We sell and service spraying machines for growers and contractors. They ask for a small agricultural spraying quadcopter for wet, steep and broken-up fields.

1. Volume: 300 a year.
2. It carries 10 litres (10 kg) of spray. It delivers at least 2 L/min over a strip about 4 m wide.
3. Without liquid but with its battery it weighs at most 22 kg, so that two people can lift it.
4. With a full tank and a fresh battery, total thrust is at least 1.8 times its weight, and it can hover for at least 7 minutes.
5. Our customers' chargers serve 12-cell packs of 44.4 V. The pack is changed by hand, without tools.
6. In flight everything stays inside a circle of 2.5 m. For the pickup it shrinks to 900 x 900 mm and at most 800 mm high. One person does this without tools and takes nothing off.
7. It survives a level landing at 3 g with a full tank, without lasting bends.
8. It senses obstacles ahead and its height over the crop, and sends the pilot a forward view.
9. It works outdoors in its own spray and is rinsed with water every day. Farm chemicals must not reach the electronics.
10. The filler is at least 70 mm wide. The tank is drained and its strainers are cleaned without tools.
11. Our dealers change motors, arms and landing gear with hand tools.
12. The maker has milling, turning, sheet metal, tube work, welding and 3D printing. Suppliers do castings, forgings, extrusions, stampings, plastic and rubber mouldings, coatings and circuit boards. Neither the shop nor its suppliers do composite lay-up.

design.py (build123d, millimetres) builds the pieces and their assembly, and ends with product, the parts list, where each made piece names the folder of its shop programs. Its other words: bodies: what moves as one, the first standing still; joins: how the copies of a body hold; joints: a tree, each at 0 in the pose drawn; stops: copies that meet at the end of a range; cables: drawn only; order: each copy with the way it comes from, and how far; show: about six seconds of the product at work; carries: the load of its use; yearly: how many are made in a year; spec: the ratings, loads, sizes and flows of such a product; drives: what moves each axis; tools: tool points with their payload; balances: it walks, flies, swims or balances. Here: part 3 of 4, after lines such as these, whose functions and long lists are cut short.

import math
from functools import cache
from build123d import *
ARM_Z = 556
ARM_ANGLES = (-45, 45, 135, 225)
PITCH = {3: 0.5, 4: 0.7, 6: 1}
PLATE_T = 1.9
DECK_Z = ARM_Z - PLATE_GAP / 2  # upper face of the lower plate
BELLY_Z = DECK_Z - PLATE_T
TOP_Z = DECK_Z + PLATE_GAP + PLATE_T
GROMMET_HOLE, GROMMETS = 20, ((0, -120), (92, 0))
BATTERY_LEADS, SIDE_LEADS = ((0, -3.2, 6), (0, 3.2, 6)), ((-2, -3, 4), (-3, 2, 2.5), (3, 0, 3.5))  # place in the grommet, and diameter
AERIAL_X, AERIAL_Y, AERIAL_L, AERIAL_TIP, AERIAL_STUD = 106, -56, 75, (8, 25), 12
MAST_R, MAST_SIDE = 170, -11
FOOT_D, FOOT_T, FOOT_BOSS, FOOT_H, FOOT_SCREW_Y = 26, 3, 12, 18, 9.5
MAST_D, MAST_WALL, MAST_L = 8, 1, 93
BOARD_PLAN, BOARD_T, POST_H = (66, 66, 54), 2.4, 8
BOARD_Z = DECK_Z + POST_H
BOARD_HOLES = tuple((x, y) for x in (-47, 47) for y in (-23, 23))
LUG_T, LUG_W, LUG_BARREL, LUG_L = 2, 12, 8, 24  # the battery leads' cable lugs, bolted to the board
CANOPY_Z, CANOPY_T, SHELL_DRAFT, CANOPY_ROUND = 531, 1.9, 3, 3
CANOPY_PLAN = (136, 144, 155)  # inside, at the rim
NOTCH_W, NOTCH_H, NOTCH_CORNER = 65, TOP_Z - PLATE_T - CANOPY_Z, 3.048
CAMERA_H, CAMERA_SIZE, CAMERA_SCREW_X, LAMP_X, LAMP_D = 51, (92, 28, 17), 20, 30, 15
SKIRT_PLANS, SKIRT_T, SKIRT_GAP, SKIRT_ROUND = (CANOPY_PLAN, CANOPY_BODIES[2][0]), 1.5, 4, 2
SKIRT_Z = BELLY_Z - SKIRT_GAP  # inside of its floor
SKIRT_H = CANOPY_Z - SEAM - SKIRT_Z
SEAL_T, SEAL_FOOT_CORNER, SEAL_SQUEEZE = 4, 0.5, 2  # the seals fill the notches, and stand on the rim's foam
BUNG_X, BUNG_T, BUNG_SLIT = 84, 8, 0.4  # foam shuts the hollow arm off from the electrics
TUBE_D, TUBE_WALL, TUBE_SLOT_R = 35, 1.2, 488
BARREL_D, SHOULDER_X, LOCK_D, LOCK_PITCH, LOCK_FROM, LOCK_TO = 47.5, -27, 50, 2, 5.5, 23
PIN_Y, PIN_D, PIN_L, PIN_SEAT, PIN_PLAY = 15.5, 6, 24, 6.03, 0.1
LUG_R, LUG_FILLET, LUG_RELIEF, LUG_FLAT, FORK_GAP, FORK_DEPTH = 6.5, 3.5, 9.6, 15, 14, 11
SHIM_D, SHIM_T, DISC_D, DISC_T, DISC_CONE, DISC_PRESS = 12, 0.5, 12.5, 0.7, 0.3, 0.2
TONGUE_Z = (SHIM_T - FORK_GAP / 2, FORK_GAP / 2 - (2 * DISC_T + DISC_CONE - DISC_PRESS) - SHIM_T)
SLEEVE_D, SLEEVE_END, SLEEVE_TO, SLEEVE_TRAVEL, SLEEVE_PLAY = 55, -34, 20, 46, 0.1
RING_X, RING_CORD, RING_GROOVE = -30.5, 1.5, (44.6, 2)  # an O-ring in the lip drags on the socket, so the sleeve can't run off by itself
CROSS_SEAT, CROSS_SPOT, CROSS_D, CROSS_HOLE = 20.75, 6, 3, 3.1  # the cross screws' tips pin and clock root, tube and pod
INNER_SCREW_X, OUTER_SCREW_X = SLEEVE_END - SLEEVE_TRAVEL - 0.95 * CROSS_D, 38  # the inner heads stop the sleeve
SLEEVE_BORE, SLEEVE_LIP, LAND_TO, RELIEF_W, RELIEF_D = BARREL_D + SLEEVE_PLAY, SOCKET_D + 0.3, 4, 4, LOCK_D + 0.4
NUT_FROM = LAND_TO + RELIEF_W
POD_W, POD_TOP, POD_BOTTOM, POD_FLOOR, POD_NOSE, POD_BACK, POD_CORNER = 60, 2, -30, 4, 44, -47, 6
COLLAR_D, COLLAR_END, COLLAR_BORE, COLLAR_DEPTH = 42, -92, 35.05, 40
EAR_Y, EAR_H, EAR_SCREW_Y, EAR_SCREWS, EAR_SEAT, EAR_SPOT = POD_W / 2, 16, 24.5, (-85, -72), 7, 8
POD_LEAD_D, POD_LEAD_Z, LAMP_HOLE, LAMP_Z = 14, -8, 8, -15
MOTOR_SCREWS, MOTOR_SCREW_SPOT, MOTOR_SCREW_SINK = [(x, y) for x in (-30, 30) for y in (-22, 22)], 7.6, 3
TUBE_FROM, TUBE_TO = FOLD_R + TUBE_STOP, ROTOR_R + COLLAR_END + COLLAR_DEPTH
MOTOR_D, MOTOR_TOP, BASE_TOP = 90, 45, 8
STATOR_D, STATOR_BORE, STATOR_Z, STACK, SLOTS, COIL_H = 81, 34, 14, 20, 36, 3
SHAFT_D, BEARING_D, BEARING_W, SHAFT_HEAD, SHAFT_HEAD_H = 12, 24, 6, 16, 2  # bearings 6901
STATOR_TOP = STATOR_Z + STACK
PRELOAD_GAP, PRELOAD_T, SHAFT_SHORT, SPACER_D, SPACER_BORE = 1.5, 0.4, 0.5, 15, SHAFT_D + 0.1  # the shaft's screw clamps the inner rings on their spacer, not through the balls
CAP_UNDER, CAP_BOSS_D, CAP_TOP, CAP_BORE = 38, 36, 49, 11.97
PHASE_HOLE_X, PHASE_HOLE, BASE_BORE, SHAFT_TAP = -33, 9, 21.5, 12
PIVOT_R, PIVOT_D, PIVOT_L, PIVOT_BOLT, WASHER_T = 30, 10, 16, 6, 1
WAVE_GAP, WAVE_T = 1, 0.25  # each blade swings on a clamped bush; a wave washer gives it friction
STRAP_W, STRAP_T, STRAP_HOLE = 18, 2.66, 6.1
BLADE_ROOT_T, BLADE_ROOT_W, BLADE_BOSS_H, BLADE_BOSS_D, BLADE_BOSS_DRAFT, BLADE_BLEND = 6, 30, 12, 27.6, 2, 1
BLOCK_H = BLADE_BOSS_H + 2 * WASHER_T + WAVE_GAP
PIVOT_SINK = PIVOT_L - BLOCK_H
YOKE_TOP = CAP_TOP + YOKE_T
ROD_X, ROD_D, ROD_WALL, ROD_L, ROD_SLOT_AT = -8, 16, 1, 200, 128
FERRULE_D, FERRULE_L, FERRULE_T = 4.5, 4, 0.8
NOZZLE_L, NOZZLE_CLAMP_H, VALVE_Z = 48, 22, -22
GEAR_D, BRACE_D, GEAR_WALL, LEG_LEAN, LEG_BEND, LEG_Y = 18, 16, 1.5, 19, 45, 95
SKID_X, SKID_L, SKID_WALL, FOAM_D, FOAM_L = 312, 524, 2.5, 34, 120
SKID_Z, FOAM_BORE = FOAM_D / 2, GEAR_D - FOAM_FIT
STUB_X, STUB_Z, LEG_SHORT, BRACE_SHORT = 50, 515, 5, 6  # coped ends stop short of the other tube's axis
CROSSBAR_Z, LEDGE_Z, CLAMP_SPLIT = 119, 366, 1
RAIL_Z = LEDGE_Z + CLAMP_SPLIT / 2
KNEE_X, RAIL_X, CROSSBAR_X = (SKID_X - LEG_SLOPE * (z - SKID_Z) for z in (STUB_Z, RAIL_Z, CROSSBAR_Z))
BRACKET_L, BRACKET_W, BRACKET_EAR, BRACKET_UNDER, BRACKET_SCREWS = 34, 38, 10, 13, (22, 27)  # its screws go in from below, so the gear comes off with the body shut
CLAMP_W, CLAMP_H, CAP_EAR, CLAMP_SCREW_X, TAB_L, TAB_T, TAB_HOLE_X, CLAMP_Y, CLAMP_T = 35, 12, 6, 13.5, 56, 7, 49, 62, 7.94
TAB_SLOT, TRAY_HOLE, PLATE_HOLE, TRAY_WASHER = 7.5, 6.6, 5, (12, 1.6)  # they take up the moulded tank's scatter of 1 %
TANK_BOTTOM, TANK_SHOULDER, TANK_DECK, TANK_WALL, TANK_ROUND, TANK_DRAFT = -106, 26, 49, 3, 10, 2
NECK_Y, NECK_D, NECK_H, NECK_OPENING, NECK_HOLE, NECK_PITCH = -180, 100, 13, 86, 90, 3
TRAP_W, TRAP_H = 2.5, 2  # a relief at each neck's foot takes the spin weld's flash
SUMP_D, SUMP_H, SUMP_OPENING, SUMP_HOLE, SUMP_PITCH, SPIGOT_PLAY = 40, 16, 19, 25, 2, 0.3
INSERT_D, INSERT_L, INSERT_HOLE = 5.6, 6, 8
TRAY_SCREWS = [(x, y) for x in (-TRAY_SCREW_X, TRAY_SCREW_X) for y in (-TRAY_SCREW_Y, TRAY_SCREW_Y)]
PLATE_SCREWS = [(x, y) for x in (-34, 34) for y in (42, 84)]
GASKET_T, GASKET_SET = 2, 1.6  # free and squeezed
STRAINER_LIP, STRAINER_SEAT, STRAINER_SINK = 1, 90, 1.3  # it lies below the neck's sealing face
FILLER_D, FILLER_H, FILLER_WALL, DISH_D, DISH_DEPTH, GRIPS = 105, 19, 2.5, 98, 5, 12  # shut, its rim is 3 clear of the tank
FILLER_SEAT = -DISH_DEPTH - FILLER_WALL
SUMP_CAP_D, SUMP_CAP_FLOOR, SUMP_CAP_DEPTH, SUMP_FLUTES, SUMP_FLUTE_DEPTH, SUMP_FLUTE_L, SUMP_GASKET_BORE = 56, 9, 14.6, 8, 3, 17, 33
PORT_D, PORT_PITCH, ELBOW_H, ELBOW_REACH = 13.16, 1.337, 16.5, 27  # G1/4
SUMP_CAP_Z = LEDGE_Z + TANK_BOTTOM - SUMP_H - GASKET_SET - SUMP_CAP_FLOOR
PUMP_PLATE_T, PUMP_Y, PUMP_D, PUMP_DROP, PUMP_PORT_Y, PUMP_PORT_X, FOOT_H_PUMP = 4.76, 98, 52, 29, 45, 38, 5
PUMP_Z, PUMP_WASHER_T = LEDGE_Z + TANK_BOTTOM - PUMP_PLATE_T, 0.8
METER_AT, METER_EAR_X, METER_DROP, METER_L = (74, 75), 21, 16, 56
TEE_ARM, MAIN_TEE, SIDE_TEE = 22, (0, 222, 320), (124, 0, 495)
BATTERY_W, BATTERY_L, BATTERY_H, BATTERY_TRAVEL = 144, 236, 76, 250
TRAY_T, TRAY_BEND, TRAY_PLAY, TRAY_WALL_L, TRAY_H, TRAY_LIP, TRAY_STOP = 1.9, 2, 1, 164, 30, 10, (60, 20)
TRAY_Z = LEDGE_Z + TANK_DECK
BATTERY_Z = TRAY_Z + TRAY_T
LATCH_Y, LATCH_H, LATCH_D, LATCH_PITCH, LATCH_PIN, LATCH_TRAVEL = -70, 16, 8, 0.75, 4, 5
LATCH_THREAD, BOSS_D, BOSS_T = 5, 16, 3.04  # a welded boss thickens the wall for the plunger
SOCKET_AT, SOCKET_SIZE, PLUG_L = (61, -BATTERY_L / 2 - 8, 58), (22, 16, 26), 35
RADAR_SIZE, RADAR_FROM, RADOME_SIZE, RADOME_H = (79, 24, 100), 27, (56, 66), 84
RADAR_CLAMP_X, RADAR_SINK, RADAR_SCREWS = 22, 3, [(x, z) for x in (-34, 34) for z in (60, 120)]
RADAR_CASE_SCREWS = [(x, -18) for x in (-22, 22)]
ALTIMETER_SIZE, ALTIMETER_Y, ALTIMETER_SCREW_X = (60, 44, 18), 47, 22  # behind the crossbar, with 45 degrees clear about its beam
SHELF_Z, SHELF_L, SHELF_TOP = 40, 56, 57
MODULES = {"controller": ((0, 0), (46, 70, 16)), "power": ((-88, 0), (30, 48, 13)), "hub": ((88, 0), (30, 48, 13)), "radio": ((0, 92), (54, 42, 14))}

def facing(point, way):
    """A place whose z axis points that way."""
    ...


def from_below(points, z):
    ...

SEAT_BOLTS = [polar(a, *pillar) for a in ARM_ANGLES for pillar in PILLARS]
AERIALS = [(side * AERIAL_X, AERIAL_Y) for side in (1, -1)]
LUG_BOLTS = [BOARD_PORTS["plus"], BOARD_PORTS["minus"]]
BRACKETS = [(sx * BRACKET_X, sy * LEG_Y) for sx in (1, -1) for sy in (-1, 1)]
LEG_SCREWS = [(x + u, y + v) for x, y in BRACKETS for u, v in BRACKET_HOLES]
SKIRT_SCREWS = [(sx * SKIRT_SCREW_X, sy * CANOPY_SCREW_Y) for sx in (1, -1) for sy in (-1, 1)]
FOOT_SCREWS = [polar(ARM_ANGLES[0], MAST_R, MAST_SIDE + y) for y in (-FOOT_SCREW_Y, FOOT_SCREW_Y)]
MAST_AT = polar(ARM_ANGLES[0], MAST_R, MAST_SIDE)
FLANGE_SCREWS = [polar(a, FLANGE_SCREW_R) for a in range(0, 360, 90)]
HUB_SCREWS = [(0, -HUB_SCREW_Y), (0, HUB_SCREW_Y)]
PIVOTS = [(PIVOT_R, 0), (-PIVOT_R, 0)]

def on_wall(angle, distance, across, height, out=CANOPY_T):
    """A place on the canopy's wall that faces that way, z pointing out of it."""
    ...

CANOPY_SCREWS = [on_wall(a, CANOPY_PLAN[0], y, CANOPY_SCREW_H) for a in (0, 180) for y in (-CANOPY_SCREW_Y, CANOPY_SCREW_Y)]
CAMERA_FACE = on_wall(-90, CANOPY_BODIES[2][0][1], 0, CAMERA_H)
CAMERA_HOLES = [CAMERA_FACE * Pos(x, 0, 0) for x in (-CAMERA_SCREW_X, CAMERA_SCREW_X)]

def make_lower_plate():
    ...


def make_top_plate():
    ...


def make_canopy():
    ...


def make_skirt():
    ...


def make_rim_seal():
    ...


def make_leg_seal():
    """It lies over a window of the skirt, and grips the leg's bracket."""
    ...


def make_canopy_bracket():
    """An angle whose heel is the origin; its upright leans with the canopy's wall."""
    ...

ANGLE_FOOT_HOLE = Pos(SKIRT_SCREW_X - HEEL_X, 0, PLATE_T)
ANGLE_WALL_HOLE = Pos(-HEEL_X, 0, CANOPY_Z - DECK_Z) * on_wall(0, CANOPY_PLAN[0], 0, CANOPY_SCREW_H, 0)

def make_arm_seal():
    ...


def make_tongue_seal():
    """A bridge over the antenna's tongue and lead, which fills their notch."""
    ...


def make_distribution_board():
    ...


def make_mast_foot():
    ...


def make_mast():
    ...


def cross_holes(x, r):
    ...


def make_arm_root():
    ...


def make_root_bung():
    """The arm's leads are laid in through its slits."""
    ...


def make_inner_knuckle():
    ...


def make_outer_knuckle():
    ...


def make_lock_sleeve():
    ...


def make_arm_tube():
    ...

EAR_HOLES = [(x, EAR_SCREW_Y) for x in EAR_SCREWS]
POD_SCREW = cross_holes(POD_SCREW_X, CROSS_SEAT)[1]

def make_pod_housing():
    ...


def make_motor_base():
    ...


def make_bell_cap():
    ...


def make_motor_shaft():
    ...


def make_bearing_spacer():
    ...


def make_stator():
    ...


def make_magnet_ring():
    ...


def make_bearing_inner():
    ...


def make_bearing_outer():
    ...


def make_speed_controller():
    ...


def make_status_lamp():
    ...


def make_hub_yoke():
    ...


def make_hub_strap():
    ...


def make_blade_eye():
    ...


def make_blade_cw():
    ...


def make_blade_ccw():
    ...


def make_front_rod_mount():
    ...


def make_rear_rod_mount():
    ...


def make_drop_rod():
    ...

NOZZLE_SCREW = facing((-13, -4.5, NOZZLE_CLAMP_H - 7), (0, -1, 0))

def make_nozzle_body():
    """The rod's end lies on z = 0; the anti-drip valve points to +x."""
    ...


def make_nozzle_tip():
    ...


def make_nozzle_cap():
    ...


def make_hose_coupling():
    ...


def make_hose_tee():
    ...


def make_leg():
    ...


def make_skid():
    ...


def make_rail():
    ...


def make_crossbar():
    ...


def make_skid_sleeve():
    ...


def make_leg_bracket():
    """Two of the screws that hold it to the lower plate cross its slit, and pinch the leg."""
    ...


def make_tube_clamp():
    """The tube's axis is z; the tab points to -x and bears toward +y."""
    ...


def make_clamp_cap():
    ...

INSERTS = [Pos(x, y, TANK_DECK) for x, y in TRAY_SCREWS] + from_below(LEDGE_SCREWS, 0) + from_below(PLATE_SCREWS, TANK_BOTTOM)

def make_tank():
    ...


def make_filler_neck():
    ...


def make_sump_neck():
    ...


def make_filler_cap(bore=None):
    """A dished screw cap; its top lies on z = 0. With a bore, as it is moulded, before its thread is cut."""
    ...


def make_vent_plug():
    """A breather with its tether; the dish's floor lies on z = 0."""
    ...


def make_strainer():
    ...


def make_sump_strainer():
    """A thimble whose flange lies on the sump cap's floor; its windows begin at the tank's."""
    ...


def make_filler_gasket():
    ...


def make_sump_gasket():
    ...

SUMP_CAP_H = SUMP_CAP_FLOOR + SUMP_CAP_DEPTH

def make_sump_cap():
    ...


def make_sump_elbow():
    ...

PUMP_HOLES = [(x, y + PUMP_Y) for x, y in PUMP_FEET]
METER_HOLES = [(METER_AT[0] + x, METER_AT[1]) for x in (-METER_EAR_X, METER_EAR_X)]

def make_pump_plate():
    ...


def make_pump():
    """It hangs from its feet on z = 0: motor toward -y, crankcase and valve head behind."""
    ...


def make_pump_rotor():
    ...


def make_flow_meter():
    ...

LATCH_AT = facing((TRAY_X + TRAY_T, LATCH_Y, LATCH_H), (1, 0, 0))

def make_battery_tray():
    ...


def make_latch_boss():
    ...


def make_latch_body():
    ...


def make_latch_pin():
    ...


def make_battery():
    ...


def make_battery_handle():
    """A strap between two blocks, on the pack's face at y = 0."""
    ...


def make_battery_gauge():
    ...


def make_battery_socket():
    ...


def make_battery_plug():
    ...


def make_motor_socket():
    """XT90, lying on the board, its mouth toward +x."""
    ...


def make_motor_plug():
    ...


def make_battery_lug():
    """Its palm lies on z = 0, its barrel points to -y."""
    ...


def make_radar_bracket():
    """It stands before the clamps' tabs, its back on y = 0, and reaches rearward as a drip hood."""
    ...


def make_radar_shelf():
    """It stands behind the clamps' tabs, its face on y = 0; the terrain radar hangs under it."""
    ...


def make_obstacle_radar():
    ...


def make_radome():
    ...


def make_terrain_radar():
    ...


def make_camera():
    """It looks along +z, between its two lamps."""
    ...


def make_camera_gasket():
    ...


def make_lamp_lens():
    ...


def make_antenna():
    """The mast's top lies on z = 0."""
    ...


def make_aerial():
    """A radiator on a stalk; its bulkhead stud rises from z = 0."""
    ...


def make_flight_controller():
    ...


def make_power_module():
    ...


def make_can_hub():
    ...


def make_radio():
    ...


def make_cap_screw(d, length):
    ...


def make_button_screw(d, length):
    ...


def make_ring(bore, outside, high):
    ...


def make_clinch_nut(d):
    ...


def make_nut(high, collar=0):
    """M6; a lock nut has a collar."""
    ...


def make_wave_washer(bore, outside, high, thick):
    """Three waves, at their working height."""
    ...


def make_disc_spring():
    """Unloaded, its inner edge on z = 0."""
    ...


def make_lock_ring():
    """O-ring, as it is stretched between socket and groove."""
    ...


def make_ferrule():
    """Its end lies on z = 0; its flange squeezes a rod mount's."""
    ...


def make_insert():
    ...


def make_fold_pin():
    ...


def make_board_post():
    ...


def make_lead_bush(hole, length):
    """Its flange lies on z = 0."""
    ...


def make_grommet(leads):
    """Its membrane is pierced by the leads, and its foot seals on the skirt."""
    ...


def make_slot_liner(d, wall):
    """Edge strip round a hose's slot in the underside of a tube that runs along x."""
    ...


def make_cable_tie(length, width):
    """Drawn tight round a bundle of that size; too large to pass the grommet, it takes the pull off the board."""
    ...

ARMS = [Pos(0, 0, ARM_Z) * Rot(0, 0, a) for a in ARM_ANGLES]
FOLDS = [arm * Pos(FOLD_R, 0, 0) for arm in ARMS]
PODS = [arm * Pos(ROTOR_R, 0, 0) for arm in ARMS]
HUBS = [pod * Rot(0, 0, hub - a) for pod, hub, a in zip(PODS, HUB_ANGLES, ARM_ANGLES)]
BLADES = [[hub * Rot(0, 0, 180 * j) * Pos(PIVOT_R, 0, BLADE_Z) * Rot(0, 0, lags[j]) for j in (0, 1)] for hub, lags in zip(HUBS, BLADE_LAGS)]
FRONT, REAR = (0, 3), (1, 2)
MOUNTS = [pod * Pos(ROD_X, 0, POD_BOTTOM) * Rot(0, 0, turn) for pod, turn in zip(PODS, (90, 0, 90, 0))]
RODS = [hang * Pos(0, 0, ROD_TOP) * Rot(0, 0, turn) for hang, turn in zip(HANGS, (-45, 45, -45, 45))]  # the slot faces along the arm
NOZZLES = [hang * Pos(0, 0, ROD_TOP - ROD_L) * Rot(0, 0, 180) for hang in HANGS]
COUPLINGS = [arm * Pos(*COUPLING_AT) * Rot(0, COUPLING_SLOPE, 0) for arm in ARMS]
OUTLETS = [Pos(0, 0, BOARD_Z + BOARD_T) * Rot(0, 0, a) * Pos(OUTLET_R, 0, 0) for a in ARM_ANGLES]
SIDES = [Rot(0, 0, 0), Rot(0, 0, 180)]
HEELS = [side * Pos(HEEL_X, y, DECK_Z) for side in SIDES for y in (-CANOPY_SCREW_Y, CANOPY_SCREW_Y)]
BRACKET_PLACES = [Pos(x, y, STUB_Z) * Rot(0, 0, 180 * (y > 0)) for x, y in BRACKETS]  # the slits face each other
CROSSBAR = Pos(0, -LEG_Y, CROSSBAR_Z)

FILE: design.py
TANK_CLAMPS = [side * Pos(RAIL_X, y, RAIL_Z) * Rot(90, 0, 0) for side in SIDES for y in (-CLAMP_Y, CLAMP_Y)]
RADAR_CLAMPS = [CROSSBAR * Location(Plane((x, 0, 0), x_dir=(0, 0, -1), z_dir=(-1, 0, 0))) for x in (-RADAR_CLAMP_X, RADAR_CLAMP_X)]
CLAMPS, TAB_SEAT = TANK_CLAMPS + RADAR_CLAMPS, facing((-TAB_HOLE_X, -CLAMP_SPLIT / 2 - TAB_T, 0), (0, -1, 0))
RADAR_BRACKET = CROSSBAR * Pos(0, CLAMP_SPLIT / 2, 0)
RADAR = RADAR_BRACKET * Pos(0, -TRAY_T, 0)
SHELF = RADAR_BRACKET * Pos(0, TAB_T, 0)
ALTIMETER = SHELF * Pos(0, ALTIMETER_Y, SHELF_Z - TRAY_T)
TANK = Pos(0, 0, LEDGE_Z)
NECK = TANK * Pos(0, NECK_Y, TANK_SHOULDER + NECK_H)
FILLER = NECK * Pos(0, 0, GASKET_SET - FILLER_SEAT)
ELBOW = Pos(0, 0, SUMP_CAP_Z) * Rot(180, 0, 0)
PUMP, METER = Pos(0, PUMP_Y, PUMP_Z), Pos(*METER_AT, PUMP_Z)
TEES = [Pos(*MAIN_TEE), *[side * Pos(*SIDE_TEE) * Rot(0, 0, 90) for side in SIDES]]
TRAY, BATTERY = Pos(0, 0, TRAY_Z), Pos(0, 0, BATTERY_Z)
LATCH = TRAY * LATCH_AT * Pos(0, 0, BOSS_T)
PLUG = BATTERY * Pos(*SOCKET_AT) * Pos(SOCKET_SIZE[0] / 2, 0, 0)
CANOPY = Pos(0, 0, CANOPY_Z)
CAMERA = CANOPY * CAMERA_FACE * Pos(0, 0, GASKET_SET)
FOOT = Pos(*MAST_AT, TOP_Z) * Rot(0, 0, ARM_ANGLES[0])
FLIP = Rot(180, 0, 0)
BOARD_TOP, SEAL_OUT = BOARD_Z + BOARD_T, (CANOPY_T - SEAL_T) / 2

if __name__ == "__main__":
    canopy_bracket, seal, leg_seal, bung, aerial, lug = make_canopy_bracket(), make_arm_seal(), make_leg_seal(), make_root_bung(), make_aerial(), make_battery_lug()
    root, inner, outer, sleeve, tube = make_arm_root(), make_inner_knuckle(), make_outer_knuckle(), make_lock_sleeve(), make_arm_tube()
    pod, base, bell_cap, shaft, stator, magnets = make_pod_housing(), make_motor_base(), make_bell_cap(), make_motor_shaft(), make_stator(), make_magnet_ring()
    bearing_inner, bearing_outer, controller, lamp = make_bearing_inner(), make_bearing_outer(), make_speed_controller(), make_status_lamp()
    yoke, strap, blade_cw, blade_ccw = make_hub_yoke(), make_hub_strap(), make_blade_cw(), make_blade_ccw()
    front_mount, rear_mount, rod, nozzle, tip, nozzle_cap = make_front_rod_mount(), make_rear_rod_mount(), make_drop_rod(), make_nozzle_body(), make_nozzle_tip(), make_nozzle_cap()
    leg, skid, rail, foam, leg_bracket, clamp, clamp_cap = make_leg(), make_skid(), make_rail(), make_skid_sleeve(), make_leg_bracket(), make_tube_clamp(), make_clamp_cap()
    coupling, tee, socket, plug, lens = make_hose_coupling(), make_hose_tee(), make_motor_socket(), make_motor_plug(), make_lamp_lens()
    pin, shim, disc_spring, lock_ring = make_fold_pin(), make_ring(PIN_D + 0.1, SHIM_D, SHIM_T), make_disc_spring(), make_lock_ring()
    pivot_bush, blade_eye = make_ring(PIVOT_BOLT + 0.2, PIVOT_D, PIVOT_L), make_blade_eye()
    wave_washer, blade_washer = make_wave_washer(PIVOT_D + 0.4, 16, WAVE_GAP, WAVE_T), make_ring(PIVOT_D + 0.2, 18, WASHER_T)
    thrust_washer, bearing_spacer, preload_spring = make_ring(5.3, 15, 1), make_bearing_spacer(), make_wave_washer(20.6, BEARING_D - 0.4, PRELOAD_GAP, PRELOAD_T)
    post, insert, spacer, aerial_spacer = make_board_post(), make_insert(), make_ring(3.2, 6, SKIRT_GAP), make_ring(6.2, 10, SKIRT_GAP)
    lead_bush, phase_bush = make_lead_bush(POD_LEAD_D, 14), make_lead_bush(PHASE_HOLE, 6)
    sealing_washer, pump_washer, tray_washer, ferrule = make_ring(3, 7, 1), make_ring(4.3, 9, PUMP_WASHER_T), make_ring(4.3, *TRAY_WASHER), make_ferrule()
    clinch_nut, frame_nut, lock_nut, thin_nut = make_clinch_nut(3), make_clinch_nut(4), make_nut(5.2, 1.8), make_nut(3)
    tube_liner, rod_liner = make_slot_liner(TUBE_D, TUBE_WALL), make_slot_liner(ROD_D, ROD_WALL)
    cap, button = cache(make_cap_screw), cache(make_button_screw)
    across = Location(Plane.YZ)
    assembly = Compound(children=[
        Pos(0, 0, BELLY_Z) * make_lower_plate(),  # Lower plate-1
        Pos(0, 0, TOP_Z - PLATE_T) * make_top_plate(),  # Top plate-1
        *[place * frame_nut for place in from_below(SEAT_BOLTS, BELLY_Z)],  # Seat nut
        *[Pos(x, y, TOP_Z) * cap(4, 55) for x, y in SEAT_BOLTS],  # Seat bolt
        Pos(*GROMMETS[0], DECK_Z) * make_grommet(BATTERY_LEADS),  # Grommet-1
        Pos(*GROMMETS[1], DECK_Z) * make_grommet(SIDE_LEADS),  # Side grommet-1
        Pos(*GROMMETS[0], DECK_Z + 2) * make_cable_tie(12.6, 6.2),  # Battery lead tie-1
        Pos(*GROMMETS[1], DECK_Z + 2) * make_cable_tie(11.4, 11.4),  # Side lead tie-1
        Pos(0, 0, BOARD_Z) * make_distribution_board(),  # Distribution board-1
        *[Pos(x, y, DECK_Z) * post for x, y in BOARD_HOLES],  # Board post
        *[place * button(3, 6) for place in from_below(BOARD_HOLES, BELLY_Z) + [Pos(x, y, BOARD_TOP) for x, y in BOARD_HOLES]],  # Board screw
        *[place * button(6, 12) for place in from_below(LUG_BOLTS, BOARD_Z)],  # Lug bolt
        *[Pos(x, y, BOARD_TOP) * lug for x, y in LUG_BOLTS],  # Battery lug
        *[Pos(x, y, BOARD_TOP + LUG_T) * lock_nut for x, y in LUG_BOLTS],  # Lug nut
        *[place * socket for place in OUTLETS],  # Motor socket
        *[place * plug for place in OUTLETS],  # Motor plug
        Pos(0, 0, SKIRT_Z) * make_skirt(),  # Skirt-1
        *[Pos(x, y, SKIRT_Z) * spacer for x, y in SKIRT_SCREWS],  # Skirt spacer
        *[place * button(3, 12) for place in from_below(SKIRT_SCREWS, SKIRT_Z - SKIRT_T)],  # Skirt screw
        Pos(0, 0, SKIRT_Z + SKIRT_H) * make_rim_seal(),  # Rim seal-1
        *[Pos(x, y, SKIRT_Z) * leg_seal for x, y in BRACKETS],  # Leg seal
        *[Pos(x, y, SKIRT_Z - SKIRT_T) * aerial for x, y in AERIALS],  # Aerial
        *[Pos(x, y, SKIRT_Z) * aerial_spacer for x, y in AERIALS],  # Aerial spacer
        *[Pos(x, y, DECK_Z) * thin_nut for x, y in AERIALS],  # Aerial nut
        *[heel * canopy_bracket for heel in HEELS],  # Canopy bracket
        *[heel * hole * clinch_nut for heel in HEELS for hole in (ANGLE_FOOT_HOLE, ANGLE_WALL_HOLE * Pos(0, 0, -PLATE_T) * FLIP)],  # Bracket nut
        CANOPY * make_canopy(),  # Canopy-1
        *[CANOPY * place * sealing_washer for place in CANOPY_SCREWS],  # Canopy washer
        *[CANOPY * place * Pos(0, 0, 0.8) * button(3, 8) for place in CANOPY_SCREWS],  # Canopy screw
        CANOPY * on_wall(ARM_ANGLES[0], CANOPY_PLAN[2], MAST_SIDE, NOTCH_H, SEAL_OUT) * make_tongue_seal(),  # Tongue seal-1
        CAMERA * FLIP * make_camera_gasket(),  # Camera gasket-1
        CAMERA * make_camera(),  # Camera-1
        *[CAMERA * Pos(x, 0, CAMERA_SIZE[2] - 3) * lens for x in (-LAMP_X, LAMP_X)],  # Lamp lens
        *[CANOPY * place * Pos(0, 0, -CANOPY_T) * FLIP * button(3, 10) for place in CAMERA_HOLES],  # Camera screw
        Pos(*MODULES["controller"][0], TOP_Z) * make_flight_controller(),  # Flight controller-1
        Pos(*MODULES["power"][0], TOP_Z) * make_power_module(),  # Power module-1
        Pos(*MODULES["hub"][0], TOP_Z) * make_can_hub(),  # CAN hub-1
        Pos(*MODULES["radio"][0], TOP_Z) * make_radio(),  # Radio-1
        FOOT * make_mast_foot(),  # Mast foot-1
        *[Pos(x, y, TOP_Z + FOOT_T) * button(3, 8) for x, y in FOOT_SCREWS],  # Foot screw
        *[place * clinch_nut for place in from_below(FOOT_SCREWS, TOP_Z - PLATE_T)],  # Foot nut
        FOOT * Pos(0, 0, FOOT_T) * make_mast(),  # Mast-1
        FOOT * Pos(0, 0, FOOT_T + MAST_L) * make_antenna(),  # Antenna-1
        *[arm * root for arm in ARMS],  # Arm root
        *[CANOPY * on_wall(a, CANOPY_PLAN[2], 0, ARM_Z - CANOPY_Z, SEAL_OUT) * seal for a in ARM_ANGLES],  # Arm seal
        *[arm * Pos(BUNG_X, 0, 0) * across * bung for arm in ARMS],  # Root bung
        *[fold * inner for fold in FOLDS],  # Inner knuckle
        *[fold * outer for fold in FOLDS],  # Outer knuckle
        *[fold * Pos(0, PIN_Y, -PIN_L / 2) * pin for fold in FOLDS],  # Fold pin
        *[fold * Pos(0, PIN_Y, z) * shim for fold in FOLDS for z in (TONGUE_Z[0] - SHIM_T, TONGUE_Z[1])],  # Fold shim
        *[fold * Pos(0, PIN_Y, FORK_GAP / 2 - DISC_CONE - n * DISC_T) * disc_spring for fold in FOLDS for n in (2, 1)],  # Fold spring
        *[fold * sleeve for fold in FOLDS],  # Lock sleeve
        *[fold * Pos(RING_X, 0, 0) * across * lock_ring for fold in FOLDS],  # Lock ring
        *[fold * place * button(CROSS_D, 6) for fold in FOLDS for place in cross_holes(INNER_SCREW_X, CROSS_SEAT)],  # Root screw
        *[fold * place * button(CROSS_D, 5) for fold in FOLDS for place in cross_holes(OUTER_SCREW_X, CROSS_SEAT)],  # Tube screw
        *[arm * Pos(TUBE_FROM, 0, 0) * tube for arm in ARMS],  # Arm tube
        *[arm * Pos(TUBE_SLOT_R, 0, 0) * tube_liner for arm in ARMS],  # Tube liner
        *[place * pod for place in PODS],  # Pod housing
        *[place * Pos(x, y, EAR_SEAT) * cap(4, 16) for place in PODS for x, y in EAR_HOLES],  # Collar screw
        *[place * POD_SCREW * button(CROSS_D, 5) for place in PODS],  # Pod screw
        *[place * Pos(0, 0, POD_BOTTOM + POD_FLOOR) * controller for place in PODS],  # Speed controller
        *[place * facing((POD_NOSE, 0, LAMP_Z), (1, 0, 0)) * lamp for place in PODS],  # Status lamp
        *[place * facing((COLLAR_END + COLLAR_DEPTH, 0, POD_LEAD_Z), (-1, 0, 0)) * lead_bush for place in PODS],  # Lead bush
        *[place * base for place in PODS],  # Motor base
        *[place * Pos(PHASE_HOLE_X, 0, BASE_TOP) * phase_bush for place in PODS],  # Phase bush
        *[place * hole * cap(4, 35) for place in PODS for hole in from_below(MOTOR_SCREWS, POD_BOTTOM + MOTOR_SCREW_SINK)],  # Motor screw
        *[place * Pos(0, 0, STATOR_Z) * stator for place in PODS],  # Stator
        *[place * Pos(0, 0, z) * bearing_outer for place in PODS for z in (0, STATOR_TOP - BEARING_W)],  # Bearing outer ring
        *[place * Pos(0, 0, z) * bearing_inner for place in PODS for z in (0, STATOR_TOP - BEARING_W)],  # Bearing inner ring
        *[place * Pos(0, 0, BEARING_W) * bearing_spacer for place in PODS],  # Bearing spacer
        *[place * Pos(0, 0, STATOR_TOP - BEARING_W - PRELOAD_GAP) * preload_spring for place in PODS],  # Preload spring
        *[hub * shaft for hub in HUBS],  # Motor shaft
        *[hub * bell_cap for hub in HUBS],  # Bell cap
        *[hub * magnets for hub in HUBS],  # Magnet ring
        *[hub * FLIP * thrust_washer for hub in HUBS],  # Thrust washer
        *[hub * FLIP * Pos(0, 0, 1) * button(5, 10) for hub in HUBS],  # Shaft screw
        *[hub * Pos(0, 0, CAP_TOP) * yoke for hub in HUBS],  # Hub yoke
        *[hub * Pos(0, 0, YOKE_TOP + BLOCK_H) * strap for hub in HUBS],  # Hub strap
        *[hub * Pos(x, y, YOKE_TOP) * cap(4, 16) for hub in HUBS for x, y in HUB_SCREWS],  # Hub screw
        *[hub * Pos(x, y, YOKE_TOP - PIVOT_SINK) * pivot_bush for hub in HUBS for x, y in PIVOTS],  # Pivot bush
        *[hub * Pos(x, y, YOKE_TOP + BLOCK_H + STRAP_T) * button(PIVOT_BOLT, 25) for hub in HUBS for x, y in PIVOTS],  # Blade bolt
        *[hub * Pos(x, y, YOKE_TOP + z) * blade_washer for hub in HUBS for z in (0, WASHER_T + BLADE_BOSS_H) for x, y in PIVOTS],  # Blade washer
        *[hub * Pos(x, y, YOKE_TOP + BLOCK_H - WAVE_GAP) * wave_washer for hub in HUBS for x, y in PIVOTS],  # Wave washer
        *[place * blade_cw for pair in BLADES[::2] for place in pair],  # Blade CW
        *[place * blade_ccw for pair in BLADES[1::2] for place in pair],  # Blade CCW
        *[place * blade_eye for pair in BLADES for place in pair],  # Blade eye
        *[MOUNTS[k] * front_mount for k in FRONT],  # Front rod mount
        *[MOUNTS[k] * rear_mount for k in REAR],  # Rear rod mount
        *[mount * place * ferrule for mount in MOUNTS for place in from_below(FLANGE_SCREWS, 0)],  # Mount ferrule
        *[mount * place * button(3, 8) for mount in MOUNTS for place in from_below(FLANGE_SCREWS, -FERRULE_L - FERRULE_T)],  # Mount screw
        *[place * rod for place in RODS],  # Drop rod
        *[place * Pos(0, 0, -ROD_SLOT_AT) * Rot(0, 90, 0) * rod_liner for place in RODS],  # Rod liner
        *[place * nozzle for place in NOZZLES],  # Nozzle body
        *[place * NOZZLE_SCREW * cap(3, 10) for place in NOZZLES],  # Nozzle screw
        *[place * Pos(0, 0, -NOZZLE_L) * tip for place in NOZZLES],  # Nozzle tip
        *[NOZZLES[k] * Pos(0, 0, -NOZZLE_L) * nozzle_cap for k in REAR],  # Nozzle cap
        *[place * coupling for place in COUPLINGS],  # Hose coupling
        *[side * Pos(STUB_X, y, STUB_Z) * leg for side in SIDES for y in (-LEG_Y, LEG_Y)],  # Leg
        *[side * Pos(SKID_X, 0, SKID_Z) * Rot(0, 0, 90) * skid for side in SIDES],  # Skid
        *[side * Pos(RAIL_X, 0, RAIL_Z) * Rot(0, -LEG_LEAN, 0) * Rot(0, 0, 90) * rail for side in SIDES],  # Rail
        CROSSBAR * make_crossbar(),  # Crossbar-1
        *[side * Pos(SKID_X, -end * SKID_L / 2, SKID_Z) * Rot(0, 0, 90 * end) * foam for side in SIDES for end in (1, -1)],  # Skid sleeve
        *[place * leg_bracket for place in BRACKET_PLACES],  # Leg bracket
        *[place * cap(4, 30) for place in from_below(LEG_SCREWS, STUB_Z - BRACKET_EAR)],  # Bracket screw
        *[Pos(x, y, DECK_Z) * frame_nut for x, y in LEG_SCREWS],  # Leg nut
        *[place * clamp for place in CLAMPS],  # Tube clamp
        *[place * clamp_cap for place in CLAMPS],  # Clamp cap
        *[place * facing((x, CAP_EAR, 0), (0, 1, 0)) * cap(3, 16) for place in CLAMPS for x in (-CLAMP_SCREW_X, CLAMP_SCREW_X)],  # Clamp screw
        *[place * TAB_SEAT * pump_washer for place in TANK_CLAMPS],  # Tab washer
        *[place * TAB_SEAT * Pos(0, 0, PUMP_WASHER_T) * cap(4, 14) for place in TANK_CLAMPS],  # Tab screw
        *[place * TAB_SEAT * Pos(0, 0, TRAY_T) * cap(4, 20) for place in RADAR_CLAMPS],  # Radar tab screw
        TANK * make_tank(),  # Tank-1
        *[TANK * place * insert for place in INSERTS],  # Tank insert
        NECK * Pos(0, 0, -NECK_H) * make_filler_neck(),  # Filler neck-1
        TANK * Pos(0, 0, TANK_BOTTOM) * FLIP * make_sump_neck(),  # Sump neck-1
        NECK * Pos(0, 0, -STRAINER_SINK) * make_strainer(),  # Strainer-1
        NECK * make_filler_gasket(),  # Filler gasket-1
        FILLER * make_filler_cap(),  # Filler cap-1
        FILLER * Pos(0, 0, -DISH_DEPTH) * make_vent_plug(),  # Vent plug-1
        Pos(0, 0, SUMP_CAP_Z) * make_sump_cap(),  # Sump cap-1
        Pos(0, 0, SUMP_CAP_Z + SUMP_CAP_FLOOR) * make_sump_gasket(),  # Sump gasket-1
        Pos(0, 0, SUMP_CAP_Z + SUMP_CAP_FLOOR) * make_sump_strainer(),  # Sump strainer-1
        ELBOW * make_sump_elbow(),  # Sump elbow-1
        Pos(0, 0, PUMP_Z) * make_pump_plate(),  # Pump plate-1
        *[place * button(4, 10) for place in from_below(PLATE_SCREWS, PUMP_Z)],  # Pump plate screw
        PUMP * make_pump(),  # Pump-1
        PUMP * make_pump_rotor(),  # Pump rotor-1
        *[place * pump_washer for place in from_below(PUMP_HOLES, PUMP_Z - FOOT_H_PUMP)],  # Pump washer
        *[place * button(4, 10) for place in from_below(PUMP_HOLES, PUMP_Z - FOOT_H_PUMP - PUMP_WASHER_T)],  # Pump screw
        METER * make_flow_meter(),  # Flow meter-1
        *[place * button(3, 8) for place in from_below(METER_HOLES, PUMP_Z - FOOT_H_PUMP)],  # Meter screw
        *[place * tee for place in TEES],  # Hose tee
        TRAY * make_battery_tray(),  # Battery tray-1
        *[Pos(x, y, BATTERY_Z) * tray_washer for x, y in TRAY_SCREWS],  # Tray washer
        *[Pos(x, y, BATTERY_Z + TRAY_WASHER[1]) * button(4, 10) for x, y in TRAY_SCREWS],  # Tray screw
        TRAY * LATCH_AT * make_latch_boss(),  # Latch boss-1
        LATCH * make_latch_body(),  # Latch body-1
        LATCH * make_latch_pin(),  # Latch pin-1
        BATTERY * make_battery(),  # Battery-1
        BATTERY * Pos(0, -BATTERY_L / 2, 26) * make_battery_handle(),  # Battery handle-1
        BATTERY * Pos(-25, -BATTERY_L / 2, 65) * make_battery_gauge(),  # Battery gauge-1
        BATTERY * Pos(*SOCKET_AT) * make_battery_socket(),  # Battery socket-1
        PLUG * make_battery_plug(),  # Battery plug-1
        RADAR_BRACKET * make_radar_bracket(),  # Radar bracket-1
        *[RADAR_BRACKET * facing((x, 0, z), (0, 1, 0)) * clinch_nut for x, z in RADAR_SCREWS],  # Radar nut
        RADAR * make_obstacle_radar(),  # Obstacle radar-1
        RADAR * Pos(0, -RADAR_SIZE[1], RADOME_H) * make_radome(),  # Radome-1
        *[RADAR * facing((x, RADAR_SINK - RADAR_SIZE[1], z), (0, -1, 0)) * cap(3, 25) for x, z in RADAR_SCREWS],  # Radar screw
        *[RADAR * Pos(x, y, RADAR_FROM + RADAR_SIZE[2]) * button(3, 6) for x, y in RADAR_CASE_SCREWS],  # Radar case screw
        SHELF * make_radar_shelf(),  # Radar shelf-1
        ALTIMETER * make_terrain_radar(),  # Terrain radar-1
        *[ALTIMETER * Pos(x, 0, TRAY_T) * button(3, 8) for x in (-ALTIMETER_SCREW_X, ALTIMETER_SCREW_X)],  # Terrain radar screw
    ])


def copies(piece, *numbers):
    return [f"{piece}-{n}" for n in numbers]


def first(piece, count):
    return copies(piece, *range(1, count + 1))


def of_arm(k, *pieces):
    """The copies on arm k, of pieces that are named alone or with their count on an arm."""
    counted = [(p, 1) if isinstance(p, str) else p for p in pieces]
    return [name for piece, n in counted for name in copies(piece, *range(k * n + 1, k * n + n + 1))]


def blade_name(k, j):
    return f"Blade {'CCW' if k % 2 else 'CW'}-{k // 2 * 2 + j + 1}"


def mount_name(k):
    return f"Rear rod mount-{REAR.index(k) + 1}" if k in REAR else f"Front rod mount-{FRONT.index(k) + 1}"


def cap_names(k):
    return [f"Nozzle cap-{REAR.index(k) + 1}"] if k in REAR else []


def point(place, *xyz):
    return [round(v, 3) for v in (place * Pos(*xyz)).position]


def way(place, *xyz):
    return [round(v, 5) for v in ((place * Pos(*xyz)).position - place.position).normalized()]


def made(folder, material, finish, **more):
    return {"folder": folder, "material": material, "finish": finish, **more}


def bought(name, material, finish, grams, **more):
    return {"bought": name, "material": material, "finish": finish, "grams": grams, **more}


def thread(male, d, pitch, start, end):
    return {"male": male, "d": d, "pitch": pitch, "from": list(start), "to": list(end)}


def standard(name, finish="stainless steel"):
    return {"bought": name, "material": "stainless steel 304", "finish": finish}


def put(names, side=(0, 0, 1), travel=30):
    return {"put": [names] if isinstance(names, str) else names, "from": list(side), "travel": travel}


def group(name, *steps):
    return {"group": name, "steps": list(steps)}

def start(*names):
    return {"put": list(names)}


ALU, SHEET, NYLON, EPDM = "aluminium 6061-T6", "aluminium 5052-H32", "PA6-GF30", "rubber EPDM"
STAINLESS, ACETAL, CAST_ALU, FOAM = "stainless steel 303", "acetal (POM)", "aluminium A356", "foam"
BLACK, ORANGE, BLADE_GREY = "black anodised", "#f5461e plastic", "#4a423e plastic"
MOTOR = "frameless brushless outrunner motor 8120, 100 KV, 44.4 V, 80 A peak"
PACK = "lithium polymer battery 12S 44.4 V 16 Ah, with protection board, fuse and thermistor"
NOZZLE = "anti-drip spray nozzle for 16 mm rod, push-in 8 mm, with 50 mesh tip strainer, flat fan 0.6 L/min at 3 bar"
PUMP_UNIT = "brushless pump motor with diaphragm head and controller, 44.4 V 60 W, 5 L/min, 3.5 bar"
PLUNGER = "mini index plunger M8x0.75, pin 4, travel 5"
CAMERA_UNIT, RADAR_UNIT = "flight camera with two LED lamps, 12 V 8 W", "obstacle radar 24 GHz, CAN, 12 V 3 W"
WORLD, X, Y, Z = Location(), (1, 0, 0), (0, 1, 0), (0, 0, 1)
LEFT, FORE, BELOW = (-1, 0, 0), (0, -1, 0), (0, 0, -1)

PIECES = {
    "Lower plate": made("lower_plate", ALU, BLACK),
    "Top plate": made("top_plate", ALU, BLACK),
    "Distribution board": made("distribution_board", "FR4", "black"),
    "Skirt": made("skirt", "ASA", ORANGE),
    "Canopy": made("canopy", "ASA", ORANGE),
    "Canopy bracket": made("canopy_bracket", SHEET, "aluminium"),
    "Rim seal": made("rim_seal", FOAM, "black foam"),
    "Leg seal": made("leg_seal", EPDM, "black rubber"),
    "Tongue seal": made("tongue_seal", EPDM, "black rubber"),
    "Camera gasket": made("camera_gasket", EPDM, "black rubber"),
    "Mast foot": made("mast_foot", ALU, BLACK),
    "Mast": made("mast", ALU, BLACK),
    "Arm root": made("arm_root", CAST_ALU, "black paint"),
    "Root bung": made("root_bung", FOAM, "black foam"),
    "Arm seal": made("arm_seal", EPDM, "black rubber"),
    "Inner knuckle": made("inner_knuckle", ALU, BLACK),
    "Outer knuckle": made("outer_knuckle", ALU, BLACK, threads=[thread(True, LOCK_D, LOCK_PITCH, (LOCK_FROM, 0, 0), (LOCK_TO, 0, 0))]),
    "Lock sleeve": made("lock_sleeve", ALU, BLACK, threads=[thread(False, LOCK_D, LOCK_PITCH, (SLEEVE_TO, 0, 0), (NUT_FROM, 0, 0))]),
    "Arm tube": made("arm_tube", ALU, BLACK),
    "Pod housing": made("pod_housing", ALU, BLACK),
    "Motor base": made("motor_base", ALU, BLACK),
    "Motor shaft": made("motor_shaft", STAINLESS, "stainless steel"),
    "Bearing spacer": made("bearing_spacer", ALU, "aluminium"),
    "Bell cap": made("bell_cap", ALU, "dark grey anodised"),
    "Hub yoke": made("hub_yoke", ALU, BLACK),
    "Hub strap": made("hub_strap", ALU, "grey anodised"),
    "Blade CW": made("blade_cw", NYLON, BLADE_GREY),
    "Blade CCW": made("blade_ccw", NYLON, BLADE_GREY),
    "Blade eye": made("blade_eye", ALU, "dark grey anodised"),
    "Front rod mount": made("front_rod_mount", EPDM, "black rubber"),
    "Rear rod mount": made("rear_rod_mount", EPDM, "black rubber"),
    "Drop rod": made("drop_rod", ALU, BLACK),
    "Leg": made("leg", ALU, "black paint"),
    "Skid": made("skid", ALU, "black paint"),
    "Rail": made("rail", ALU, "black paint"),
    "Crossbar": made("crossbar", ALU, "black paint"),
    "Skid sleeve": made("skid_sleeve", FOAM, "black foam"),
    "Leg bracket": made("leg_bracket", ALU, BLACK),
    "Tube clamp": made("tube_clamp", ALU, BLACK),
    "Clamp cap": made("clamp_cap", ALU, BLACK),
    "Tank": made("tank", "HDPE", "white plastic"),
    "Filler neck": made("filler_neck", "HDPE", "white plastic", threads=[thread(True, NECK_D, NECK_PITCH, (0, 0, NECK_H), (0, 0, TRAP_H))]),
    "Sump neck": made("sump_neck", "HDPE", "white plastic", threads=[thread(True, SUMP_D, SUMP_PITCH, (0, 0, SUMP_H), (0, 0, TRAP_H))]),
    "Filler cap": made("filler_cap", "PP", "black plastic", threads=[thread(False, NECK_D, NECK_PITCH, (0, 0, -FILLER_H), (0, 0, FILLER_SEAT - RELIEF_W))]),
    "Filler gasket": made("filler_gasket", EPDM, "black rubber"),
    "Sump cap": made("sump_cap", ACETAL, "white plastic", threads=[thread(False, SUMP_D, SUMP_PITCH, (0, 0, SUMP_CAP_H), (0, 0, SUMP_CAP_FLOOR + RELIEF_W))]),
    "Sump gasket": made("sump_gasket", EPDM, "black rubber"),
    "Pump plate": made("pump_plate", SHEET, BLACK),
    "Battery tray": made("battery_tray", SHEET, "aluminium"),
    "Latch boss": made("latch_boss", SHEET, "aluminium"),
    "Radar bracket": made("radar_bracket", SHEET, BLACK),
    "Radar shelf": made("radar_shelf", SHEET, BLACK),
    "Stator": bought(MOTOR, "electrical steel and copper", "copper", 330),
    "Magnet ring": bought(MOTOR, "steel and neodymium", "black paint", 175),
    "Bearing outer ring": {"bought": "BEARING 6901"},
    "Bearing inner ring": {"bought": "BEARING 6901"},
    "Speed controller": bought("potted brushless speed controller 12S 80 A", "aluminium and resin", "dark grey plastic", 70),
    "Status lamp": bought("LED navigation lamp 12 V 0.5 W", "PC", "smoked plastic", 3),
    "Preload spring": bought("wave spring washer for bearing 6901, 23.6 x 20.6 x 0.4, 2.2 high when free, 40 N", "spring steel", "steel", 0.3, flexible=True),
    "Pivot bush": bought("ground spacer M6 x 16, bore 6.2, outside 10 h7, stainless", STAINLESS, "stainless steel", 6.1),
    "Blade washer": bought("polymer thrust washer 10 x 18 x 1, thickness to 0.05", ACETAL, "black plastic", 0.3),
    "Wave washer": bought("wave spring washer 16 x 10.4 x 0.25, 1.5 high when free, 50 N", "stainless spring steel 301", "stainless steel", 0.3, flexible=True),
    "Fold spring": bought("disc spring DIN 2093 A, 12.5 x 6.2 x 0.7, 660 N", "stainless spring steel 301", "stainless steel", 0.5, flexible=True),
    "Fold shim": bought("shim ring DIN 988, 6 x 12 x 0.5", "stainless spring steel 301", "stainless steel", 0.3),
    "Lock ring": {"bought": "ORING 41x1.5", "material": EPDM},
    "Tray washer": bought("thick washer DIN 7349 M4, 12 x 1.6, stainless", "stainless steel 304", "stainless steel", 1.2),
    "Thrust washer": bought("large washer ISO7093 M5, 15 x 1, stainless", "stainless steel 304", "stainless steel", 1.2),
    "Fold pin": bought(f"hardened dowel pin {PIN_D} m6 x {PIN_L}, stainless C1, ISO 8734", "stainless steel 420", "stainless steel", 5.2),
    "Nozzle body": bought(NOZZLE, "PP", "black plastic", 38, threads=[thread(False, 3, PITCH[3], point(NOZZLE_SCREW, 0, 0, -5.1), point(NOZZLE_SCREW, 0, 0, -9))]),
    "Nozzle tip": bought(NOZZLE, "ceramic in acetal", "black plastic", 2),
    "Nozzle cap": bought(NOZZLE, "PP", "#3cb48c plastic", 7),
    "Hose coupling": bought("push-in hose union, 8 mm tube", "PBT", "dark grey plastic", 8),
    "Hose tee": bought("push-in hose tee, 8 mm tube", "PBT", "black plastic", 12),
    "Sump elbow": bought("push-in elbow G1/4 with its own O-ring, 10 mm tube", "PBT", "black plastic", 24, threads=[thread(True, PORT_D, PORT_PITCH, (0, 0, 0), (0, 0, -7))]),
    "Pump": bought(PUMP_UNIT, NYLON, "black plastic", 288),
    "Pump rotor": bought(PUMP_UNIT, "stainless steel 304", "steel", 100),
    "Flow meter": bought("turbine flow meter 0.3 to 6 L/min, 5 V, push-in 10 mm", "acetal (POM)", "white plastic", 28),
    "Strainer": bought("tank filler strainer 85 mm", "PP", "white plastic", 14),
    "Sump strainer": bought("suction strainer 18 x 48, flange 30, stainless gauze of 50 mesh in a moulded cage", "PP", "blue plastic", 4),
    "Vent plug": bought("tethered breather plug for a 6 mm hole", "silicone", "white plastic", 2),
    "Tank insert": bought("headed heat-set insert M4 x 6, knurled, for a 5.6 hole, head 8 x 1, brass", "brass C360", "brass", 0.8, threads=[thread(False, 4, PITCH[4], (0, 0, 0), (0, 0, -INSERT_L))]),
    "Latch body": bought(PLUNGER, "stainless steel 303", "stainless steel", 6, threads=[thread(True, LATCH_D, LATCH_PITCH, (0, 0, 0), (0, 0, -LATCH_THREAD))]),
    "Latch pin": bought(PLUNGER, "stainless steel 303", "black plastic", 5),
    "Battery": bought(PACK, "aluminium case", "#d4d5dc paint", 4650),
    "Battery handle": bought(PACK, "PA6", "#26262e plastic", 20),
    "Battery gauge": bought(PACK, "PC", "black plastic", 5),
    "Battery socket": bought(PACK, "PA6", "#e1dc28 plastic", 25),
    "Battery plug": bought("anti-spark battery plug, 2 poles, 150 A, 300 A peak", "PA6", "black plastic", 30),
    "Battery lug": bought("tinned cable lug 10 mm2, M6", "copper", "tin", 6),
    "Motor socket": bought("XT90 board connector, 2 poles, 45 A, 90 A peak", "PA6", "yellow plastic", 8),
    "Motor plug": bought("XT90 cable plug, 2 poles, 45 A, 90 A peak", "PA6", "yellow plastic", 7),
    "Flight controller": bought("flight controller with gyroscopes, accelerometers and barometer, 5 V 3 W", "aluminium", "dark grey anodised", 85),
    "Power module": bought("power module 44.4 V to 5 V 3 A and 12 V 3 A", "aluminium", BLACK, 36),
    "CAN hub": bought("CAN hub, 12 V 0.5 W", "ABS", "black plastic", 25),
    "Radio": bought("radio and video link 2.4 GHz with fan, 12 V 5 W", "aluminium", BLACK, 50),
    "Antenna": bought("satellite antenna with compass, 5 V 0.5 W", "ASA", "white plastic", 40),
    "Aerial": bought("stalk aerial 2.4 GHz with sealed M6 bulkhead stud and coaxial lead", "ABS", "dark grey plastic", 7, threads=[thread(True, 6, PITCH[6], (0, 0, AERIAL_STUD), (0, 0, 0))]),
    "Camera": bought(CAMERA_UNIT, "ABS", "black plastic", 55, threads=[thread(False, 3, PITCH[3], (x, 0, 0), (x, 0, 8)) for x in (-CAMERA_SCREW_X, CAMERA_SCREW_X)]),
    "Lamp lens": bought(CAMERA_UNIT, "PC", "white plastic", 1),
    "Obstacle radar": bought(RADAR_UNIT, "ABS", "black plastic", 115, threads=[
        *[thread(False, 4, PITCH[4], (x, 0, TAB_HOLE_X), (x, -11, TAB_HOLE_X)) for x in (-RADAR_CLAMP_X, RADAR_CLAMP_X)],
        *[thread(False, 3, PITCH[3], (x, y, RADAR_FROM + RADAR_SIZE[2]), (x, y, RADAR_FROM + RADAR_SIZE[2] - 8)) for x, y in RADAR_CASE_SCREWS]]),
    "Radome": bought(RADAR_UNIT, "PC", "#c3c4cc plastic", 10),
    "Terrain radar": bought("terrain radar 24 GHz, CAN, 12 V 2 W", "ABS", "black plastic", 55, threads=[thread(False, 3, PITCH[3], (x, 0, 0), (x, 0, -8)) for x in (-ALTIMETER_SCREW_X, ALTIMETER_SCREW_X)]),
    **{name: bought("rubber membrane grommet for a 20 mm hole, 2 mm panel", "rubber", "black rubber", 2, flexible=True) for name in ("Grommet", "Side grommet")},
    **{name: bought("nylon cable tie, 3.6 wide, tail cut off", "PA6", "black plastic", 0.3) for name in ("Battery lead tie", "Side lead tie")},
    # The clinch nuts are hardened, zinc-plated steel, for sheet of HRB 80 at most. Anodised sheet takes them after its bath.
    **{name: {"bought": "CLINCH M3"} for name in ("Bracket nut", "Foot nut", "Radar nut")},
    **{name: {"bought": "CLINCH M4"} for name in ("Seat nut", "Leg nut")},
    "Mount ferrule": bought("flanged spacer M3 x 4, bore 3.2, outside 4.5, flange 8, stainless", STAINLESS, "stainless steel", 0.5),
    **{name: bought("nylon edge strip for 1 to 1.2 mm sheet, cut to length", "PA6", "black plastic", 0.2) for name in ("Tube liner", "Rod liner")},
    "Lead bush": bought("nylon cable bush for a 14 mm hole", "PA6", "black plastic", 0.6),
    "Phase bush": bought("nylon cable bush for a 9 mm hole", "PA6", "black plastic", 0.2),
    "Canopy washer": bought("rubber sealing washer M3, 3 x 7 x 1", EPDM, "black rubber", 0.05),
    "Board post": bought("hexagon standoff M3 x 8, female-female, brass", "brass C360", "brass", 1.3, threads=[thread(False, 3, PITCH[3], (0, 0, 0), (0, 0, POST_H))]),
    "Skirt spacer": bought("round spacer M3 x 4, bore 3.2, outside 6, nylon", "PA6", "white plastic", 0.1),
    "Aerial spacer": bought("round spacer M6 x 4, bore 6.2, outside 10, nylon", "PA6", "white plastic", 0.2),
    # Every screw into metal goes in with medium thread-locker.
    **{name: standard(size) for name, size in {
        "Seat bolt": "ISO4762 M4x55", "Board screw": "ISO7380 M3x6", "Skirt screw": "ISO7380 M3x12", "Canopy screw": "ISO7380 M3x8",
        "Camera screw": "ISO7380 M3x10", "Foot screw": "ISO7380 M3x8", "Root screw": "ISO7380 M3x6", "Tube screw": "ISO7380 M3x5", "Collar screw": "ISO4762 M4x16",
        "Motor screw": "ISO4762 M4x35", "Shaft screw": "ISO7380 M5x10", "Hub screw": "ISO4762 M4x16", "Mount screw": "ISO7380 M3x8", "Nozzle screw": "ISO4762 M3x10",
        "Pod screw": "ISO7380 M3x5", "Bracket screw": "ISO4762 M4x30", "Clamp screw": "ISO4762 M3x16", "Tab screw": "ISO4762 M4x14", "Pump plate screw": "ISO7380 M4x10",
        "Blade bolt": "ISO7380 M6x25", "Radar tab screw": "ISO4762 M4x20", "Pump washer": "ISO7089 M4", "Tab washer": "ISO7089 M4",
        "Lug bolt": "ISO7380 M6x12", "Lug nut": "ISO7040 M6", "Aerial nut": "ISO4035 M6", "Radar case screw": "ISO7380 M3x6",
        "Pump screw": "ISO7380 M4x10", "Meter screw": "ISO7380 M3x8", "Tray screw": "ISO7380 M4x10", "Radar screw": "ISO4762 M3x25", "Terrain radar screw": "ISO7380 M3x8"}.items()},
}
for screw in ("Root screw", "Tube screw", "Pod screw", "Clamp screw", "Nozzle screw", "Foot screw"):
    PIECES[screw]["finish"] = "black stainless steel"

BODIES = {"frame": ["Lower plate-1"], "pump rotor": ["Pump rotor-1"], "latch": ["Latch pin-1"], "plug": ["Battery plug-1"],
          "battery": ["Battery-1", "Battery handle-1", "Battery gauge-1", "Battery socket-1"], "filler cap": ["Filler cap-1", "Vent plug-1", "Filler gasket-1"]}
JOINS = [
    *[[f"Leg-{n}", f"{other}-{(n + 1) // 2}", "weld"] for n in (1, 2, 3, 4) for other in ("Skid", "Rail")],  # TIG fillets
    *[["Crossbar-1", name, "weld"] for name in copies("Leg", 1, 4)],
    *[[f"Skid sleeve-{n}", f"Skid-{(n + 1) // 2}", "press"] for n in (1, 2, 3, 4)],
    *[[f"Leg bracket-{n}", f"Leg-{m}", "clamp"] for n, m in ((1, 1), (2, 2), (3, 4), (4, 3))],
    *[[f"{half}-{n + 1}", tube, "clamp"] for n, tube in enumerate(copies("Rail", 1, 1, 2, 2) + copies("Crossbar", 1, 1)) for half in ("Tube clamp", "Clamp cap")],
    *[[name, "Tank-1", "press"] for name in first("Tank insert", len(INSERTS))],  # knurled and melted in
    *[[f"Bracket nut-{n + 1}", f"Canopy bracket-{n // 2 + 1}", "press"] for n in range(8)],
    *[[name, "Top plate-1", "press"] for name in first("Foot nut", 2)], *[[name, "Radar bracket-1", "press"] for name in first("Radar nut", 4)],
    *[[name, "Lower plate-1", "press"] for name in first("Seat nut", 16) + first("Leg nut", 16)],
    *[[name, "Skirt-1", "glue"] for name in ["Rim seal-1", *first("Leg seal", 4)]], ["Tongue seal-1", "Top plate-1", "glue"],
    ["Latch boss-1", "Battery tray-1", "weld"],
    ["Filler neck-1", "Tank-1", "weld"], ["Sump neck-1", "Tank-1", "weld"],  # spin welds
    *[[name, "Top plate-1", "glue"] for name in ("Flight controller-1", "Power module-1", "CAN hub-1", "Radio-1")],  # double-sided tape
    ["Mast-1", "Mast foot-1", "glue"], ["Antenna-1", "Mast-1", "glue"], ["Vent plug-1", "Filler cap-1", "press"],
    ["Filler gasket-1", "Filler cap-1", "press"], ["Camera gasket-1", "Camera-1", "glue"],
    *[[f"Battery {part}-1", "Battery-1", "glue"] for part in ("gauge", "socket", "handle")],  # parts of the pack as it is sold
]
JOINTS = [
    {"name": "pump", "type": "hinge", "on": "frame", "moves": "pump rotor", "at": point(PUMP, 0, 0, -PUMP_DROP), "axis": Y},
    {"name": "latch", "type": "slide", "on": "frame", "moves": "latch", "at": point(LATCH, 0, 0, 0), "axis": X, "range": [0, LATCH_TRAVEL], "holds_by": ["Latch pin-1", "Latch body-1"]},
    {"name": "battery", "type": "slide", "on": "frame", "moves": "battery", "at": point(BATTERY, 0, 0, 0), "axis": FORE, "range": [0, BATTERY_TRAVEL], "comes_out": True, "after": {"latch": LATCH_TRAVEL}},
    {"name": "plug", "type": "slide", "on": "battery", "moves": "plug", "at": point(PLUG, 0, 0, 0), "axis": X, "range": [0, 15], "loose": True},
    {"name": "filler", "type": "screw", "on": "frame", "moves": "filler cap", "at": point(FILLER, 0, 0, 0), "axis": Z, "pitch": NECK_PITCH, "range": [0, 1800], "comes_out": True},
]
STOPS = [{"joint": "battery", "at": 0, "between": ["Battery-1", "Battery tray-1"]}]
DRIVES = [{"joint": "pump", "by": ["Pump-1", "Pump rotor-1"], "rated": 0.15, "peak": 0.3, "speed": 18000}]
UNSCREWED = SLEEVE_TO - LOCK_FROM  # so far the sleeve is screwed; it slides the rest of its way, to the cross screws' heads
STOWED = []  # for each arm: the hub across the arm, and both blades swung inward
